We need a new pair of everyday eyeglasses for the opticians we supply: squarish, full-rim and unisex, in glossy see-through tortoiseshell browns. It sits in the middle of our price range, so cost matters but it mustn't feel cheap. Plan on 50,000 a year, in several colours from one set of tools. No rivets or screws on the face, please. I'd like a small bright accent on each arm, and since the frame is see-through, anything inside has to look intended. We'll also sell a clip-on sun lens, drawn later around your frame. It should find its place by itself with no hooks, stay on when you run for a bus and peel off with a fingernail.

Fit: an average adult nose (18 to 23 mm between the lenses), and a head 150 mm across at the ears, which sit roughly 95 mm behind the hinges. The grip there should be 0.5 to 1 N a side. People pull glasses off one-handed, so allow 2 N outwards behind each ear with no lasting bend. The whole thing stays under 30 g with plain display lenses, and the lenses are at least 35 mm tall so progressives work. Folded, it goes in our stock case, 160 x 55 x 40 mm inside. The arms should stay at any angle you leave them. It must pass ISO 12870 and survive sweat and a 60 °C car.

Opticians must be able to press the lenses out and fit their own without glue. Their edgers cut a 110-degree V, and most of their lenses are base 4, about 130 mm radius. They'll want to warm and reshape the ear ends, and they stock M1.4 x 0.3 hinge screws. We're plastics moulders with a small metal shop. Our moulds can't strip more than 0.25 mm of undercut, and we have no bench of frame makers to file and fit by hand.

**Design reasoning**

## What the head, the hand and the optician ask

The hardest load is the one-handed pull: 2 N outwards, which I place 115 mm behind the joint between arm and front.  At the bridge, 129 mm ahead of that push, it makes 2 × 129 = 258 N mm of bending. At the hinge it makes about 2 × 112 = 224 N mm.

The other demands are gentler but shape more of the frame: a light grip, lenses that come out by thumb, ear ends that take a new bend, and nothing ugly inside a see-through frame.

## A moulded front instead of a cut one

The traditional front is cut from acetate sheet, then filed and polished. At 50,000 a year and with no frame makers, that loses. I mould front and arms in a clear, tinted copolyester. Polyamide 6 would be tough, but it takes up water and swells, which loosens lenses. Copolyester barely swells, and it softens when warmed.

The front is 145 mm wide at the joints and about 46 mm high. Its face follows a 130 mm radius, so base 4 lenses lie parallel to it. The rims are 4 mm deep, about 2.5 mm wide below the lens and 3.8 mm above. The bridge is 5.8 mm tall and 4 mm deep. Its section modulus is 5.8 × 4² / 6 = 15.5 mm³, so the pull gives 258 / 15.5 = 17 MPa, a little more with the edges rounded.

Nose pads on wire arms would be adjustable, but they add metal and assembly. I mould the pads on, standing about 4 mm behind the rims. The tool opens along the line of sight, with 1 degree of draft on the outline.

## Lenses that snap in, from a tool that hardly strips

A split rim closed by a screw would hold any lens, but it costs two more screws and a cut in each rim. I use a closed rim with a V groove of 110 degrees, 0.55 mm deep.

The groove is an undercut, and our tools strip only 0.25 mm. Milling it afterwards would add work to every rim. Instead, two lifters a rim form the full lips above and below the lens. Beside the nose and the temple, the lip on the face drops to 0.2 mm, which strips. The lip on the eye's side stays at 0.55 mm all round.

The display lenses are moulded polycarbonate with a hard coat, 1.8 mm thick and about 52 by 41 mm. They are 0.15 mm oversize a side. That adds 2π × 0.15 = 0.94 mm to an outline of about 150 mm, a steady stretch of 0.6 %. The outline isn't round, so the lens can't turn.

## A hinge that holds by friction and shows no rivets

A spring hinge feels good, but it needs a housing that a 3.3 mm arm has no room for. I use a plain five-knuckle barrel, 3 mm across and 4.2 mm tall, on the M1.4 screw. The screw is threaded only into the lowest knuckle, so tightening it squeezes the other four. It turns with the arm, so folding doesn't unscrew it.

The screw is tightened until the joint's friction holds 15 N mm. An arm of about 6 g, with its weight 60 mm out, needs only 0.06 × 60 = 3.6 N mm to stay put. Each slot has 0.01 mm of play. Closing both bends the top knuckle by 0.02 mm over 2.5 mm: 3 × 125,000 × 0.7 × 0.02 / (2 × 2.5²) = 420 MPa. Hard-drawn nickel silver takes about 550, so the knuckles spring back. At 0.014 mm they wouldn't, so the halves are matched in pairs.

The pivot lies 6 mm inboard of the arm's outer face and 3 mm behind the joint. The whole end of the arm is outboard of it, so the faces part as soon as folding starts. Opening stops when they meet, at 90 degrees. Pushed further, the arm levers on this stop and pulls on the hinge: 224 / 4.35 = 52 N, taken at the middle of the arm's end.

Rivets would carry that but show on the face. Instead, the front half has a foot 4.5 mm deep with a waist 1.2 mm wide, sunk hot into a moulded socket. Melt fills the waist and locks it. The endpiece is about 7.7 mm thick there, so some 3 mm of plastic stays in front of the metal.

## Arms with a metal core

A plain plastic arm would need its hinge anchored in plastic alone, and nothing would help the ear end keep its bend. I mould each arm round a core of half-hard nickel silver, 0.9 mm thick. A shot-in wire would have to enter straight and be bent by hand afterwards. A core blanked from strip gets its blade, tail and ear bend in the press.

The blade is 4 mm wide and welded to the hinge's leaf. The tail is 1.3 mm wide and ends about 12 mm short of the tip. Crossed grooves are coined into the blade as decoration. Behind the hinge's leaf the plastic cover is 1.2 mm on each side, and 0.9 mm under the flutes that grip the hair.

The arm is gated in the middle of its joint face. That face is also the stop, so the front has a pocket 0.6 mm deep there for a gate stub of up to 0.5 mm.

The accent is a stainless band 44 mm behind the joint. Its hooked legs are moulded in, so there is no glue to fail.

## Holding the sun clip

Hooks are ruled out, so each outer rim hides a bought magnet, 5 × 2 × 1.5 mm, parallel to the face and 0.8 mm under it. It goes into a pocket from the back and is covered with tinted resin. With the same magnets under 0.4 mm in the clip, I estimate a pull of 1.7 N, still to be tested.

## Making the metal parts

Both hinge halves have one section along the pivot, so they are cut from drawn profile, then drilled and sawn in one set-up. The front half is the same for both sides. The bands are stamped and bent from strip. Screws, magnets and resin are bought.

## Order of assembly

Cores are butted against the hinge's lip and welded, then arms are moulded round core, hinge and band. Fronts and arms are tumbled and lacquered. The front hinge halves are sunk in hot, and only then are the magnets glued and covered, so they never see that heat. The arms are screwed on and their friction set. The lenses snap in last, from the front.

## Check against the brief

- **Case, 160 × 55 × 40 mm:** met. Folded it is about 145 × 46 × 35 mm; the bridge stands 16.2 mm ahead of the joints and the second arm 18.8 mm behind.
- **Under 30 g:** met, 27 g.
- **Lens height and spacing:** met, about 41 mm and 20.5 mm.
- **Grip of 0.5 to 1 N:** to be tested. The arms stand 129 mm apart at the ears, so a 150 mm head spreads each by 10.5 mm. At an estimated 15 mm/N that is 0.7 N. If the lenses don't help stiffen the rims, it could be 0.4 N, which would miss; the arms would then have to bow further in.
- **2 N pull:** to be tested. The blade alone, just behind the hinge's leaf, would see 2 × 107.5 / 0.54 = 398 MPa, near its limit. The plastic round it shares the load. Where the tail starts, the core alone would see 2 × 70 / 0.176 = 795 MPa, so the plastic's share must be worked out before release. The foot's hold at 52 N is to be tested too.
- **Arms stay put:** met as set, 15 N mm against 3.6. There is no spring to take up wear, so the screw will need retightening; how soon, a folding test must show.
- **Opticians' lenses, screws and adjustment:** the 110-degree groove, base 4 curve and M1.4 × 0.3 thread are met. Lens changes and reshaping are to be tested. The low side lips are the weak spot of the lens seat. If lenses jump out there, lifters must form full lips there too.
- **Clip:** to be tested for finding its place, staying on at a run and peeling off. If the pull is wrong, the clip's 0.4 mm cover must change.
- **Looks:** no rivets or screws on the face, and an accent on each arm: met. The plastic is one plain amber, so the mottling of tortoiseshell is missed. Before release a darker brown must be streaked into it and shown on moulded samples, where weld lines may show more. The model doesn't have the streaks yet: it still has the plain amber. In light tints the magnets and the hinge feet may show, so whether the inside looks intended is to be tested.
- **0.25 mm stripping limit:** met, 0.2 mm.
- **ISO 12870, sweat and 60 °C:** to be tested, including nickel release from the bare hinges, which may need a coating, and the lenses' hold once heat has relaxed the stretched rims, which may need more oversize.
- **Several colours from one set of tools:** met, as only the tint of plastic and resin changes.
- **Cost:** not costed. Piece costs, and the mould cycles for 50,000 a year, must be worked out first.

Two more trade-offs are mine. The nose pads can't be adjusted, and the left and right arm hinge halves look alike, so they must be kept apart before welding.

design.py (build123d, millimetres) builds the pieces and their assembly, and ends with product, the parts list, where each made piece names the folder of its shop programs. Its other words: bodies: what moves as one, the first standing still; joins: how the copies of a body hold; joints: a tree, each at 0 in the pose drawn; holds_by: the pair that keeps a setting, or hand, or load; stops: copies that meet at the end of a range; order: each copy with the way it comes from, and how far; show: about six seconds of the product at work; set: formed after fitting; in_place: wound, tied or threaded where it sits; yearly: how many are made in a year; spec: the ratings, loads, sizes and flows of such a product.

FILE: design.py
"""Square full-rim eyeglasses: a moulded front, two snap-in lenses, and cored temples on five-knuckle hinges."""
from functools import cache
from math import radians, sqrt, tan

from build123d import *


# The pieces are drawn as worn: y runs along the temples from the joint faces, and z = 0 is the hinges' level.
SIDES = LEFT, RIGHT = 1, -1  # the wearer's sides, as signs of x
FAR = 120  # larger than any face that is trimmed

# Front; outlines are (x, z)
HALF_WIDTH, END_HALF = 72.5, 3.8  # to the endpiece's tip; half its height
RIM_DEPTH, EDGE_R, LIP_R, END_R, DRAFT = 4, 0.7, 0.3, 1, 1
BASE_R, BASE_CENTRE = 130, Vector(24, 115, 5)  # each rim and lens lies on a sphere of base curve 4
CREST, NOTCH, SHOULDER, THROAT, ARCH = (0, 3.1), (8.7, 2.9), (57, 8), (67.8, -4.1), (0, -2.2)
END_TOP, END_LOW = (HALF_WIDTH, END_HALF), (HALF_WIDTH, -END_HALF)
BROW = [NOTCH, (14, 5.6), (20, 7.5), (30, 8.6), (42, 8.9), SHOULDER]
CHEEK = [THROAT, (64, -16), (60.3, -25), (55.5, -31.4), (48, -34.8), (36, -36.4), (24, -35), (16.5, -30.4),
         (10.8, -21.5), (7.2, -12), (5.5, -6.3), (3.6, -3.2), ARCH]
OPENING = [(36, -34.1), (25.3, -32.7), (18.5, -29.1), (14.1, -21.2), (11.2, -10.2), (11.5, -3.2), (15.9, 2.1),
           (25.7, 4.7), (40, 5.3), (51.8, 4.7), (57.8, 2.5), (61.2, -3), (61.2, -12), (58.2, -22.9), (53.8, -29.5),
           (47, -32.8)]
SCOOP_R = 60  # from the shoulder down to the endpiece
CORNERS = [(NOTCH, 1), (SHOULDER, 15), (END_TOP, END_R), (END_LOW, END_R), (THROAT, 2.5)]
BRIDGE_Y, BRIDGE_RISE, BRIDGE_BLEND = -16.2, 5, 2.5
BRIDGE = [(7, 13), (-8, 4)]  # z, half width of the raised bridge
PAD = [(-4.5, 7.5, 10.8, 0.5), (-9, 6.6, 10.7, 4.5), (-14, 8, 11.7, 6.7), (-19, 10, 13, 5.8), (-24, 12.4, 15, 3.3),
       (-29, 15.8, 18, 0.5)]  # nose pad: z, x from, x to, reach
PAD_ROOT = 3.2  # under the face
LUG_W, LUG_H, LUG_DEPTH, LUG_R, LUG_DRAFT = 8.5, 7.8, 6, 2, 3  # the hinge's seat behind the endpiece
GATE_W, GATE_H = 1.2, 2.2  # the temple's gate, in the middle of its joint face
GATE_RELIEF, GATE_ROOM = 0.6, 0.5  # a pocket in the stop face takes the gate's stub, with room to swing out

# Lens, without power; it stretches the rim, which grips the flanks of its standard V bevel
LENS_CENTRE = Vector(36, -9.5, -16)
LENS_SET, LENS_T, LENS_TIGHT = 0.9, 1.8, 0.15  # depth under the face, thickness, oversize a side
BEVEL_ANGLE, GROOVE = 110, 0.55  # the V's angle, and its depth in the rim
SIDE_LIP = 0.2  # beside the nose and the temple the face's lip is as low as the mould can strip
LIP_FULL, LIP_LOW = 12, 18  # it falls between these distances from the lens's centre
GATE_FLAT = 0.4  # the ridge is cut back so far with the gate
RIDGE_DEPTH = LENS_SET + LENS_T / 2  # the V follows the base curve, in the middle of the lens's edge
LENS_AXIS = (BASE_CENTRE - LENS_CENTRE).normalized()
FLANK = tan(radians(BEVEL_ANGLE / 2))

# Magnets in the outer rims, parallel to the face
MAGNET_X, MAGNET_Z, MAGNET_LEAN = 64.4, -8.8, 10
MAGNET_W, MAGNET_H, MAGNET_R = 2, 5, 0.3
MAGNET_T, MAGNET_COVER = 1.5, 0.8  # the cover is as thin as the melt fills
POCKET_W, POCKET_H = 2.5, 5.2  # open to the back, along the mould's pull

# Hinge, for a standard M1.4 x 0.3 spectacle screw; this is tightened until the greased knuckles hold 15 N mm
PIVOT_X, PIVOT_Y = 66.5, 3
BARREL_D, KNUCKLE, NUT_KNUCKLE = 3, 0.7, 1.4
KNUCKLE_PLAY, SLOT_FLOOR = 0.01, 2.5  # in matched pairs; knuckles this long spring shut and take no set
HINGE_H = 4 * KNUCKLE + NUT_KNUCKLE
KNUCKLE_Z = [HINGE_H / 2 - k * KNUCKLE for k in (1.5, 3.5)]  # the front half's two knuckles
NUT_TOP = NUT_KNUCKLE - HINGE_H / 2
FOOT_W, FOOT_DEPTH, FOOT_R = 2.4, 4.5, 0.4  # the front half's foot is sunk in hot, up to its shoulders
WAIST_W, WAIST_DEPTH, WAIST_R = 1.2, 2.2, 1.6
SOCKET_W = 2  # as moulded; the melt that the foot pushes aside fills its waist
NECK_W, LEAF_TO, LEAF_T = 1.8, 7.5, 1.3  # the temple half's leaf lies along the core's blade
SCREW_D, SCREW_PITCH, SCREW_L, SCREW_POINT, SCREW_HOLE = 1.4, 0.3, 4.5, 0.25, 1.45
HEAD_D, HEAD_H, HEAD_R, HEAD_SLOT = 2.5, 0.8, 0.5, 0.3

# Temple, from the outer edge of its joint face; outlines are (y, z)
TEMPLE_T = 3.3
BOW_FROM, BOW_R, BOW_ANGLE = 59.5, 140, 23  # it curves in round the head
TIP_TOP, TIP_LOW, TIP_R = (137.3, -17.3), (137, -26.1), 1.3
BAND_Y, BAND_Z, BAND_W, BAND_H = 44, 0.2, 2.8, 7.3
BAND_T, BAND_LEG, BAND_HOOK, BAND_PROUD = 0.3, 2, 1.2, 0.05  # its hooked legs are moulded in
TEMPLE_TOP = [(0, END_HALF), (28, 3.8), (55, 3.7), (80, 2.9), (95, 1.8), (104, 0.2), (112, -3), (125, -9.8), TIP_TOP]
TEMPLE_LOW = [TIP_LOW, (128, -20.6), (120, -13.3), (110, -6.2), (100, -2.7), (90, -1.9), (75, -2.6), (60, -3.2),
              (BAND_Y, BAND_Z - BAND_H / 2 + BAND_PROUD), (28, -3.5), (0, -END_HALF)]
FLUTES, FLUTE_STEP, FLUTE_SLANT = 5, Vector(0, 2, -1.5), 30  # the paddle's grip; they run out over its top edge
FLUTE_FIRST, FLUTE_L, FLUTE_R, FLUTE_DEPTH = Vector(0, 14.5, -12), 10, 0.6, 0.3  # placed from the bow's end

# Core, of half-hard nickel silver: it springs with the temple, and keeps the bend that an optician gives the ear end
CORE_T, CORE_FROM = 0.9, 2.5  # its square end butts against a lip of the hinge
CORE_DEPTH = (TEMPLE_T - CORE_T) / 2
BLADE_W, BLADE_TO, BLADE_POINT = 4, 41, 4
TAIL_W = 1.3
EAR_FROM, EAR_R, EAR_ANGLE, EAR_RUN = 93, 40, 32, 16
HATCHES, HATCH_MIDDLE, HATCH_PITCH, HATCH_SLANT = 14, 26, 2, 30
HATCH_L, HATCH_W, HATCH_DEPTH = 6, 0.2, 0.05
NECK = HALF_WIDTH - CORE_DEPTH - CORE_T - PIVOT_X  # from the pivot to the blade
HINGE_IN_TEMPLE, BAND_IN_TEMPLE = Pos(PIVOT_X - HALF_WIDTH, PIVOT_Y), Pos(BAND_PROUD, BAND_Y, BAND_Z)

DROOP, HINGE_LEVEL = 4.5, 36
POSE = Pos(0, 0, HINGE_LEVEL) * Rot(-DROOP, 0, 0)
FOLD, FOLD_SECOND = 85.4, 81.5  # the first temple folds to the rim, the second onto the first
SPREAD_FORCE, SPREAD_AT = 2, (59.5, 115, -7)


def handed(part, side):
    return part if side == LEFT else part.mirror(Plane.YZ)


def beside(side, x, y=0, z=0):
    return Pos(side * x, y, z)


def pivot_place(side):
    return beside(side, PIVOT_X, PIVOT_Y)


def magnet_place(side):
    """On the magnet's front pole, with z square to the rim's face."""
    pole = Vector(MAGNET_X, face_y(MAGNET_X, MAGNET_Z, MAGNET_COVER), MAGNET_Z)
    origin, inward = (beside(side, *p).position for p in (pole, BASE_CENTRE - pole))
    return Plane(origin, inward.cross(Vector(0, 0, 1).rotate(Axis.Y, side * MAGNET_LEAN)), inward).location


def band_place(side):
    return beside(side, HALF_WIDTH + BAND_PROUD, BAND_Y, BAND_Z) * Rot(0, 0, 90 - side * 90)


def face_y(x, z, depth):
    """y of the point that lies so deep under the rim's face."""
    return BASE_CENTRE.Y - sqrt((BASE_R - depth) ** 2 - (x - BASE_CENTRE.X) ** 2 - (z - BASE_CENTRE.Z) ** 2)


def rim_edges(part, pull):
    """The edges where the walls along pull meet the faces across it."""
    walls = [face for face in part.faces() if abs(face.normal_at().dot(pull.direction)) < radians(2 * DRAFT)]
    on_walls = {edge for face in walls for edge in face.edges()}
    return ShapeList(edge for face in part.faces() if face not in walls for edge in face.edges() if edge in on_walls)


@cache
def behind_face(depth):
    """All that lies more than depth behind the face of the left rim and the bridge."""
    with BuildPart() as form:
        with Locations(BASE_CENTRE):
            Sphere(BASE_R - depth)
        for z, half_width in BRIDGE:
            with BuildSketch(Plane.XY.offset(z)), Locations((0, BRIDGE_Y + BRIDGE_RISE + depth)):
                Ellipse(half_width, BRIDGE_RISE)
        loft()
        Box(FAR, FAR, FAR, align=(Align.MIN, Align.CENTER, Align.CENTER), mode=Mode.INTERSECT)
        fillet(form.edges().sort_by_distance((NOTCH[0], face_y(*NOTCH, depth), NOTCH[1]))[0], BRIDGE_BLEND)
    return form.part


def front_prism():
    """The outline of the front's left half, drawn forward from the joint plane with its draft."""
    ring = [CREST, *BROW, END_TOP, END_LOW, *CHEEK]
    outward = {CREST: Vector(0, 1), ARCH: Vector(0, -1)}
    for a, b, c in zip(ring, ring[1:], ring[2:]):
        outward[b] = ((Vector(b) - a).normalized() + (Vector(c) - b).normalized()).normalized().rotate(Axis.Z, 90)
    with BuildPart() as prism:
        for ahead in (0, 1 - BRIDGE_Y):
            at = {p: Vector(p) + outward[p] * ahead * tan(radians(DRAFT)) for p in ring}
            with BuildSketch(Plane.XZ.offset(ahead)) as outline:
                with BuildLine():
                    Polyline(at[ARCH], at[CREST], at[NOTCH])
                    Spline([at[p] for p in BROW])
                    RadiusArc(at[SHOULDER], at[END_TOP], -SCOOP_R)
                    Polyline(at[END_TOP], at[END_LOW], at[THROAT])
                    Spline([at[p] for p in CHEEK], tangents=[(-0.3, -1), (-1, 0)])
                make_face()
                for corner, radius in CORNERS:
                    fillet(outline.vertices().sort_by_distance(corner)[0], radius)
        loft(ruled=True)
    return prism.part


def ridge_points(grow, steps=48):
    """Points round the lens opening on the bevel's curve, grown square to the lens's axis."""
    outline = Edge.make_spline([Vector(x, 0, z) for x, z in OPENING], periodic=True)
    spots = [Vector(p.X, face_y(p.X, p.Z, RIDGE_DEPTH), p.Z)
             for p in outline.positions([k / steps for k in range(steps)])]
    return [p + (spots[(k + 1) % steps] - spots[k - 1]).cross(LENS_AXIS).normalized() * grow for k, p in enumerate(spots)]


def flank_points(rise, way, oversize=0):
    """Where the V's flank toward the face (way -1) or the back (+1) has risen so far from the opening."""
    return [p + Vector(0, way * (GROOVE - rise) / (LENS_AXIS.Y / FLANK + way * (q - p).Y), 0)
            for p, q in zip(ridge_points(rise + oversize), ridge_points(rise + oversize + 1))]


def lens_prism(*rings):
    """The lens outline, lofted through rings of points; before and behind these it opens with draft."""
    flare = -LENS_CENTRE.Y * tan(radians(DRAFT))
    first, last = ([Vector(p.X, y, p.Z) + Vector(p.X - LENS_CENTRE.X, 0, p.Z - LENS_CENTRE.Z).normalized() * flare for p in ring]
                   for ring, y in ((rings[0], 2 * LENS_CENTRE.Y), (rings[-1], 0)))
    return Solid.make_loft([Wire([Edge.make_spline(ring, periodic=True, parameters=list(range(len(ring) + 1)))])
                            for ring in (first, *rings, last)], ruled=True)


def lens_opening():
    """From the face's lip through the groove's floor to the lip on the eye's side."""
    lip = [full + (low - full) * min(max((abs(full.X - LENS_CENTRE.X) - LIP_FULL) / (LIP_LOW - LIP_FULL), 0), 1)
           for full, low in zip(flank_points(0, -1), flank_points(GROOVE - SIDE_LIP, -1))]
    return lens_prism(lip, ridge_points(GROOVE), flank_points(0, 1))


def nose_pad():
    with BuildPart() as pad:
        for z, x0, x1, reach in PAD:
            y = face_y(x1, z, PAD_ROOT)
            with BuildSketch(Plane.XY.offset(z)):
                with BuildLine():
                    Bezier((x0, y), ((x0 + x1) / 2, y + reach), (x1 - reach * tan(radians(DRAFT)), y + reach), (x1, y))
                    Line((x1, y), (x0, y))
                make_face()
        loft()
    return pad.part


def magnet_pocket():
    """Straight along y, down to a slanted floor for the left magnet."""
    floor = Plane(magnet_place(LEFT))
    with BuildPart() as pocket:
        with BuildSketch(Plane(floor.offset(MAGNET_T / 2).origin, (1, 0, 0), (0, 1, 0)).offset(-MAGNET_T)):
            RectangleRounded(POCKET_W, POCKET_H, MAGNET_R, MAGNET_LEAN)
        extrude(amount=RIM_DEPTH + 1, taper=-DRAFT / 2)
        split(bisect_by=floor)
    return pocket.part


def front_hinge_profile():
    with BuildSketch() as profile:
        Circle(BARREL_D / 2)
        Rectangle(BARREL_D, PIVOT_Y, align=(Align.CENTER, Align.MAX))
        Rectangle(FOOT_W, PIVOT_Y + FOOT_DEPTH, align=(Align.CENTER, Align.MAX))
        with Locations((0, -PIVOT_Y - WAIST_DEPTH)), GridLocations(WAIST_W + 2 * WAIST_R, 0, 2, 1):
            Circle(WAIST_R, mode=Mode.SUBTRACT)
        fillet(profile.vertices().group_by(Axis.Y)[0], FOOT_R)
    return profile.sketch


def temple_hinge_profile():
    """Barrel, neck, the leaf along the core's blade, and the lip across the blade's end."""
    start = PIVOT_Y - BARREL_D / 2
    with BuildSketch() as profile:
        Circle(BARREL_D / 2)
        Rectangle(NECK, NECK_W, align=(Align.MIN, Align.CENTER))
        with Locations((NECK, -BARREL_D / 2)):
            Rectangle(LEAF_T, LEAF_TO - start, align=(Align.MAX, Align.MIN))
            Rectangle(CORE_T, CORE_FROM - start, align=Align.MIN)
    return profile.sketch


def make_front(hinges_set=True):
    """As moulded, before the hinges are set, it has plain sockets for their feet."""
    with BuildPart() as hollow:
        add(behind_face(RIM_DEPTH))
        with BuildSketch(Plane.XZ.offset(-1)), Locations((HALF_WIDTH, 0)):
            RectangleRounded(2 * LUG_W, LUG_H, LUG_R)
        extrude(amount=LUG_DEPTH + 1, taper=-LUG_DRAFT, mode=Mode.SUBTRACT)

    def on_face_or_back(edge):
        middle = edge @ 0.5
        return middle.X > 1 and any(behind_face(depth).shell().distance_to(middle) < 0.01 for depth in (0, RIM_DEPTH))

    with BuildPart() as front:
        add(front_prism())
        add(behind_face(0), mode=Mode.INTERSECT)
        add(hollow.part, mode=Mode.SUBTRACT)
        fillet(rim_edges(front.part, Axis.Y).filter_by(on_face_or_back), EDGE_R)
        add(lens_opening(), mode=Mode.SUBTRACT)
        fillet(front.edges(Select.LAST).filter_by(on_face_or_back), LIP_R)
        add(nose_pad())
        add(magnet_pocket(), mode=Mode.SUBTRACT)
        with BuildSketch(Plane.XZ), Locations((HALF_WIDTH - TEMPLE_T / 2, 0)):
            RectangleRounded(GATE_W + 2 * GATE_ROOM, GATE_H + 2 * GATE_ROOM, GATE_ROOM)
        extrude(amount=GATE_RELIEF, mode=Mode.SUBTRACT)
        if hinges_set:
            extrude(pivot_place(LEFT) * front_hinge_profile(), amount=HINGE_H / 2, both=True, mode=Mode.SUBTRACT)
        else:
            with BuildSketch(Plane.XZ), Locations((PIVOT_X, 0)):
                Rectangle(SOCKET_W, HINGE_H)
            extrude(amount=FOOT_DEPTH, taper=DRAFT / 2, mode=Mode.SUBTRACT)
        mirror(about=Plane.YZ)
    return front.part


@cache
def make_lens():
    before, behind = (flank_points(-GROOVE, way, LENS_TIGHT) for way in (-1, 1))
    with BuildPart() as lens, Locations(-LENS_CENTRE):
        add(lens_prism(before, ridge_points(GROOVE + LENS_TIGHT), behind))
        add(behind_face(LENS_SET), mode=Mode.INTERSECT)
        add(behind_face(LENS_SET + LENS_T), mode=Mode.SUBTRACT)
        split(bisect_by=Plane.YZ.offset(lens.part.bounding_box().max.X - GATE_FLAT), keep=Keep.BOTTOM)
    return lens.part


def make_magnet():
    with BuildPart() as magnet:
        with BuildSketch():
            RectangleRounded(MAGNET_W, MAGNET_H, MAGNET_R)
        extrude(amount=MAGNET_T)
    return magnet.part


@cache
def make_plug():
    with BuildPart() as plug:  # resin over the magnet, flush with the rim's back
        with Locations(magnet_place(LEFT).inverse()):
            add(magnet_pocket())
            add(behind_face(RIM_DEPTH), mode=Mode.SUBTRACT)
        split(bisect_by=Plane.XY.offset(MAGNET_T))
    return plug.part


def make_front_hinge():
    with BuildPart() as hinge:
        with BuildSketch():
            add(front_hinge_profile())
            Rectangle(2 * SLOT_FLOOR, 2 * SLOT_FLOOR, mode=Mode.SUBTRACT)
        extrude(amount=HINGE_H / 2, both=True)
        with BuildSketch(*[Plane.XY.offset(z) for z in KNUCKLE_Z]):
            add(front_hinge_profile())
        extrude(amount=(KNUCKLE - KNUCKLE_PLAY) / 2, both=True)
        Hole(SCREW_HOLE / 2)
    return hinge.part


def make_temple_hinge():
    with BuildPart() as hinge:
        extrude(temple_hinge_profile(), amount=HINGE_H / 2, both=True)
        with Locations([(0, 0, z) for z in KNUCKLE_Z]):
            Box(2 * SLOT_FLOOR, 2 * SLOT_FLOOR, KNUCKLE, mode=Mode.SUBTRACT)
        with Locations((0, 0, HINGE_H / 2)):
            Hole(SCREW_HOLE / 2, HINGE_H - NUT_KNUCKLE)
            Hole(SCREW_D / 2)  # only the lowest knuckle is tapped, so the screw squeezes the other four
    return hinge.part


def make_screw():
    with BuildPart() as screw:
        Cylinder(HEAD_D / 2, HEAD_H, align=(Align.CENTER, Align.CENTER, Align.MIN))
        fillet(screw.edges().sort_by(Axis.Z)[-1], HEAD_R)
        Cylinder(SCREW_D / 2, SCREW_L, align=(Align.CENTER, Align.CENTER, Align.MAX))
        chamfer(screw.edges().sort_by(Axis.Z)[0], SCREW_POINT)
        with Locations((0, 0, HEAD_H)):
            Box(HEAD_SLOT, 2 * HEAD_D, HEAD_H, mode=Mode.SUBTRACT)
    return screw.part


def temple_layer(depth, thickness):
    """A tall sheet that follows the left temple's bow, from a depth under its outer face inward."""
    with BuildPart() as layer:
        with BuildSketch():
            with BuildLine():
                ends = []
                for under in (depth, depth + thickness):
                    arm = Line((-under, -FAR), (-under, BOW_FROM))
                    bow = JernArc(arm @ 1, arm % 1, BOW_R - under, BOW_ANGLE)
                    ends.append((arm @ 0, PolarLine(bow @ 1, FAR, 90 + BOW_ANGLE) @ 1))
                for outer, inner in zip(*ends):
                    Line(outer, inner)
            make_face()
        extrude(amount=FAR, both=True)
    return layer.part


def tail_path():
    with BuildLine() as path:
        arm = Line((BLADE_TO, 0), (EAR_FROM, 0))
        ear = JernArc(arm @ 1, arm % 1, EAR_R, -EAR_ANGLE)
        PolarLine(ear @ 1, EAR_RUN, -EAR_ANGLE)
    return path.wire()


def core_outline():
    with BuildSketch() as outline:
        SlotArc(tail_path(), TAIL_W)
        edge = [(CORE_FROM, BLADE_W / 2), (BLADE_TO, BLADE_W / 2), (BLADE_TO + BLADE_POINT, TAIL_W / 2)]
        Polygon(*[(y, -z) for y, z in edge], *reversed(edge), align=None)
        _, shoulders, neck, *_ = outline.vertices().group_by(Axis.X)
        fillet(shoulders + neck, BLADE_POINT)
        fillet(outline.vertices().group_by(Axis.X)[0], CORE_T / 2)
    return outline.sketch


def core_hatch():
    """The crossed grooves that are coined into the blade's inner face."""
    with BuildPart() as grooves:
        with BuildSketch(Plane.YZ.offset(-CORE_DEPTH - CORE_T)):
            with Locations((HATCH_MIDDLE, 0)), GridLocations(HATCH_PITCH, 0, HATCHES, 1):
                for slant in (HATCH_SLANT, -HATCH_SLANT):
                    Rectangle(HATCH_L, HATCH_W, slant)
        extrude(amount=HATCH_DEPTH)
    return grooves.part


@cache
def make_core():
    with BuildPart() as core:
        extrude(Plane.YZ * core_outline(), amount=FAR, both=True)
        add(temple_layer(CORE_DEPTH, CORE_T), mode=Mode.INTERSECT)
        add(core_hatch(), mode=Mode.SUBTRACT)
    return core.part


def make_band():
    """A channel that wraps the temple's outer face and both its edges, and hooks into the plastic."""
    with BuildPart() as band:
        with BuildSketch(Plane.XZ) as section:
            Rectangle(BAND_LEG, BAND_H, align=(Align.MAX, Align.CENTER))
            fillet(section.vertices().group_by(Axis.X)[-1], END_R)
            fillet(section.vertices().group_by(Axis.X)[0], 2 * BAND_T)
            offset(amount=-BAND_T, mode=Mode.SUBTRACT)
            with Locations((-BAND_LEG, 0)):
                Rectangle(BAND_LEG, BAND_H - 2 * BAND_HOOK, mode=Mode.SUBTRACT)
        extrude(amount=BAND_W / 2, both=True)
    return band.part


@cache
def make_temple(insert_rooms=True):
    with BuildPart() as flute:
        with BuildSketch():
            SlotOverall(FLUTE_L, 2 * FLUTE_R)
            split(bisect_by=Plane.XZ)
        revolve(axis=Axis.X)
    grip = Pos(-BOW_R, BOW_FROM) * Rot(0, 0, BOW_ANGLE) * Pos(BOW_R - TEMPLE_T - FLUTE_R + FLUTE_DEPTH, 0)
    with BuildPart() as temple:
        with BuildSketch(Plane.YZ) as outline:
            with BuildLine():
                Spline(TEMPLE_TOP)
                Line(TIP_TOP, TIP_LOW)
                Spline(TEMPLE_LOW)
                Line(TEMPLE_LOW[-1], TEMPLE_TOP[0])
            make_face()
            fillet(outline.vertices().sort_by(Axis.X)[-2:], TIP_R)
        extrude(amount=FAR, both=True)
        add(temple_layer(0, TEMPLE_T), mode=Mode.INTERSECT)
        fillet(rim_edges(temple.part, Axis.X).filter_by(lambda edge: edge.center().Y > 1), END_R)
        with Locations([grip * Pos(FLUTE_FIRST + FLUTE_STEP * k) * Rot(FLUTE_SLANT, 0, 90) for k in range(FLUTES)]):
            add(flute.part, mode=Mode.SUBTRACT)
        if insert_rooms:
            add([make_core(), BAND_IN_TEMPLE * make_band()], mode=Mode.SUBTRACT)
            extrude(HINGE_IN_TEMPLE * temple_hinge_profile(), amount=HINGE_H / 2, both=True, mode=Mode.SUBTRACT)
    return temple.part

if __name__ == "__main__":
    assembly = Compound(children=[
        POSE * make_front(),  # Front-1
        POSE * beside(LEFT, *LENS_CENTRE) * make_lens(),  # Left lens-1
        POSE * beside(RIGHT, *LENS_CENTRE) * handed(make_lens(), RIGHT),  # Right lens-1
        POSE * beside(LEFT, HALF_WIDTH) * make_temple(),  # Left temple-1
        POSE * beside(RIGHT, HALF_WIDTH) * handed(make_temple(), RIGHT),  # Right temple-1
        POSE * beside(LEFT, HALF_WIDTH) * make_core(),  # Left core-1
        POSE * beside(RIGHT, HALF_WIDTH) * handed(make_core(), RIGHT),  # Right core-1
        *[POSE * pivot_place(side) * make_front_hinge() for side in SIDES],  # Front hinge
        POSE * pivot_place(LEFT) * make_temple_hinge(),  # Left temple hinge-1
        POSE * pivot_place(RIGHT) * handed(make_temple_hinge(), RIGHT),  # Right temple hinge-1
        *[POSE * pivot_place(side) * Pos(0, 0, HINGE_H / 2) * make_screw() for side in SIDES],  # Hinge screw
        *[POSE * band_place(side) * make_band() for side in SIDES],  # Trim band
        *[POSE * magnet_place(side) * make_magnet() for side in SIDES],  # Magnet
        POSE * magnet_place(LEFT) * make_plug(),  # Left magnet plug-1
        POSE * magnet_place(RIGHT) * handed(make_plug(), RIGHT),  # Right magnet plug-1
    ])

UP, BACK = Plane(POSE).z_dir, Plane(POSE).y_dir
HANDS = [(LEFT, "Left", 1), (RIGHT, "Right", 2)]
AMBER = "#602808 plastic"
FRAME_PLASTIC = {"material": "copolyester", "finish": AMBER}
STAINLESS = {"material": "stainless steel 304", "finish": "stainless steel"}
NICKEL_SILVER = {"material": "nickel silver", "finish": "nickel silver"}
product = {
    "name": "Square full-rim eyeglasses",
    "yearly": 50000,
    "pieces": {
        "Front": {"folder": "front", **FRAME_PLASTIC, "set": True},
        "Left temple": {"folder": "left_temple", **FRAME_PLASTIC},
        "Right temple": {"folder": "right_temple", **FRAME_PLASTIC},
        "Left lens": {"folder": "left_lens", "material": "PC", "finish": "clear"},
        "Right lens": {"folder": "right_lens", "material": "PC", "finish": "clear"},
        "Left core": {"folder": "left_core", **NICKEL_SILVER},
        "Right core": {"folder": "right_core", **NICKEL_SILVER},
        "Trim band": {"folder": "trim_band", **STAINLESS},
        "Front hinge": {"folder": "front_hinge", **NICKEL_SILVER},
        **{f"{hand} temple hinge": {"folder": f"{hand.lower()}_temple_hinge", **NICKEL_SILVER, "threads": [
            {"male": False, "d": SCREW_D, "pitch": SCREW_PITCH, "from": [0, 0, NUT_TOP], "to": [0, 0, -HINGE_H / 2]}]}
           for _, hand, _ in HANDS},
        "Hinge screw": {"bought": "slotted spectacle screw M1.4 x 4.5 with locking patch", **STAINLESS, "threads": [
            {"male": True, "d": SCREW_D, "pitch": SCREW_PITCH, "from": [0, 0, 0], "to": [0, 0, -SCREW_L]}]},
        "Magnet": {"bought": "neodymium block magnet 5 x 2 x 1.5, N48", "finish": "nickel", "grams": 0.11},
        # the resin is bought as a liquid, and takes its shape in the pocket
        "Left magnet plug": {"bought": "epoxy potting resin", "material": "resin", "finish": AMBER, "grams": 0.03},
        "Right magnet plug": {"bought": "epoxy potting resin", "material": "resin", "finish": AMBER, "grams": 0.03},
    },
    "bodies": {"front": ["Front-1"],
               **{f"{hand} arm": [f"{hand} temple-1", f"{hand} core-1", f"{hand} temple hinge-1", f"Hinge screw-{n}",
                                  f"Trim band-{n}"] for _, hand, n in HANDS}},
    "joins": [join for _, hand, n in HANDS for join in (
        ["Front-1", f"Front hinge-{n}", "stake"],  # hot: the endpiece closes round the foot's waist
        [f"{hand} lens-1", "Front-1", "snap"],  # and it stays tight; the rim is drawn unstretched
        [f"Magnet-{n}", "Front-1", "glue"],
        [f"{hand} magnet plug-1", "Front-1", "glue"],
        [f"{hand} temple hinge-1", f"{hand} core-1", "weld"],  # two resistance welds under the leaf, 1.8 across and 2.5 apart
        [f"{hand} temple-1", f"{hand} core-1", "overmould"],
        [f"{hand} temple-1", f"{hand} temple hinge-1", "overmould"],
        [f"{hand} temple-1", f"Trim band-{n}", "overmould"])],
    # past 0 the temple and the front flex, and grip a head with about 0.7 N a side
    "joints": [{"name": f"{hand} fold", "type": "hinge", "on": "front", "moves": f"{hand} arm",
                "at": (POSE * pivot_place(side)).position, "axis": UP * side, "range": [0, FOLD],
                # the screw, which turns with the temple, squeezes their knuckles together
                "holds_by": [f"{hand} temple hinge-1", f"Front hinge-{n}"]} for side, hand, n in HANDS],
    # the temple that is folded second stops on the first, at FOLD_SECOND
    "stops": [{"joint": f"{hand} fold", "at": angle, "between": [f"{hand} temple-1", "Front-1"]}
              for _, hand, _ in HANDS for angle in (0, FOLD)],
    "order": [
        {"put": ["Front-1"]},
        {"put": ["Front hinge-1", "Front hinge-2"], "from": BACK, "travel": 20},  # sunk in hot
        {"put": ["Magnet-1", "Magnet-2"], "from": BACK, "travel": 20},
        *[{"put": [f"{hand} magnet plug-1"], "in_place": "poured"} for _, hand, _ in HANDS],  # each with its mouth level
        *[step for side, hand, n in HANDS for step in (
            {"group": f"{hand} arm", "steps": [
                {"put": [f"{hand} core-1"]},
                {"put": [f"{hand} temple hinge-1"], "from": [-side, 0, 0], "travel": 30},
                {"put": [f"Trim band-{n}"], "from": [side, 0, 0], "travel": 10},
                {"put": [f"{hand} temple-1"], "from": [side, 0, 0], "travel": 30}]},  # moulded round all three
            {"put": [f"@{hand} arm"], "from": BACK, "travel": 20},
            {"put": [f"Hinge screw-{n}"], "from": UP, "travel": 20})],
        {"put": ["Left lens-1", "Right lens-1"], "from": -BACK, "travel": 20}],  # one edge goes in first
    "show": [{"move": {"Left fold": FOLD}, "seconds": 1.5}, {"move": {"Right fold": FOLD_SECOND}, "seconds": 1.5},
             {"move": {"Right fold": 0}, "seconds": 1.5}, {"move": {"Left fold": 0}, "seconds": 1.5}],
    "spec": {"size": [2 * HALF_WIDTH, None, None], "grams": 27,
             "loads": [{"on": f"{hand} temple-1", "newtons": SPREAD_FORCE, "way": [side, 0, 0],
                        "at": (POSE * beside(side, *SPREAD_AT)).position} for side, hand, _ in HANDS]},
}
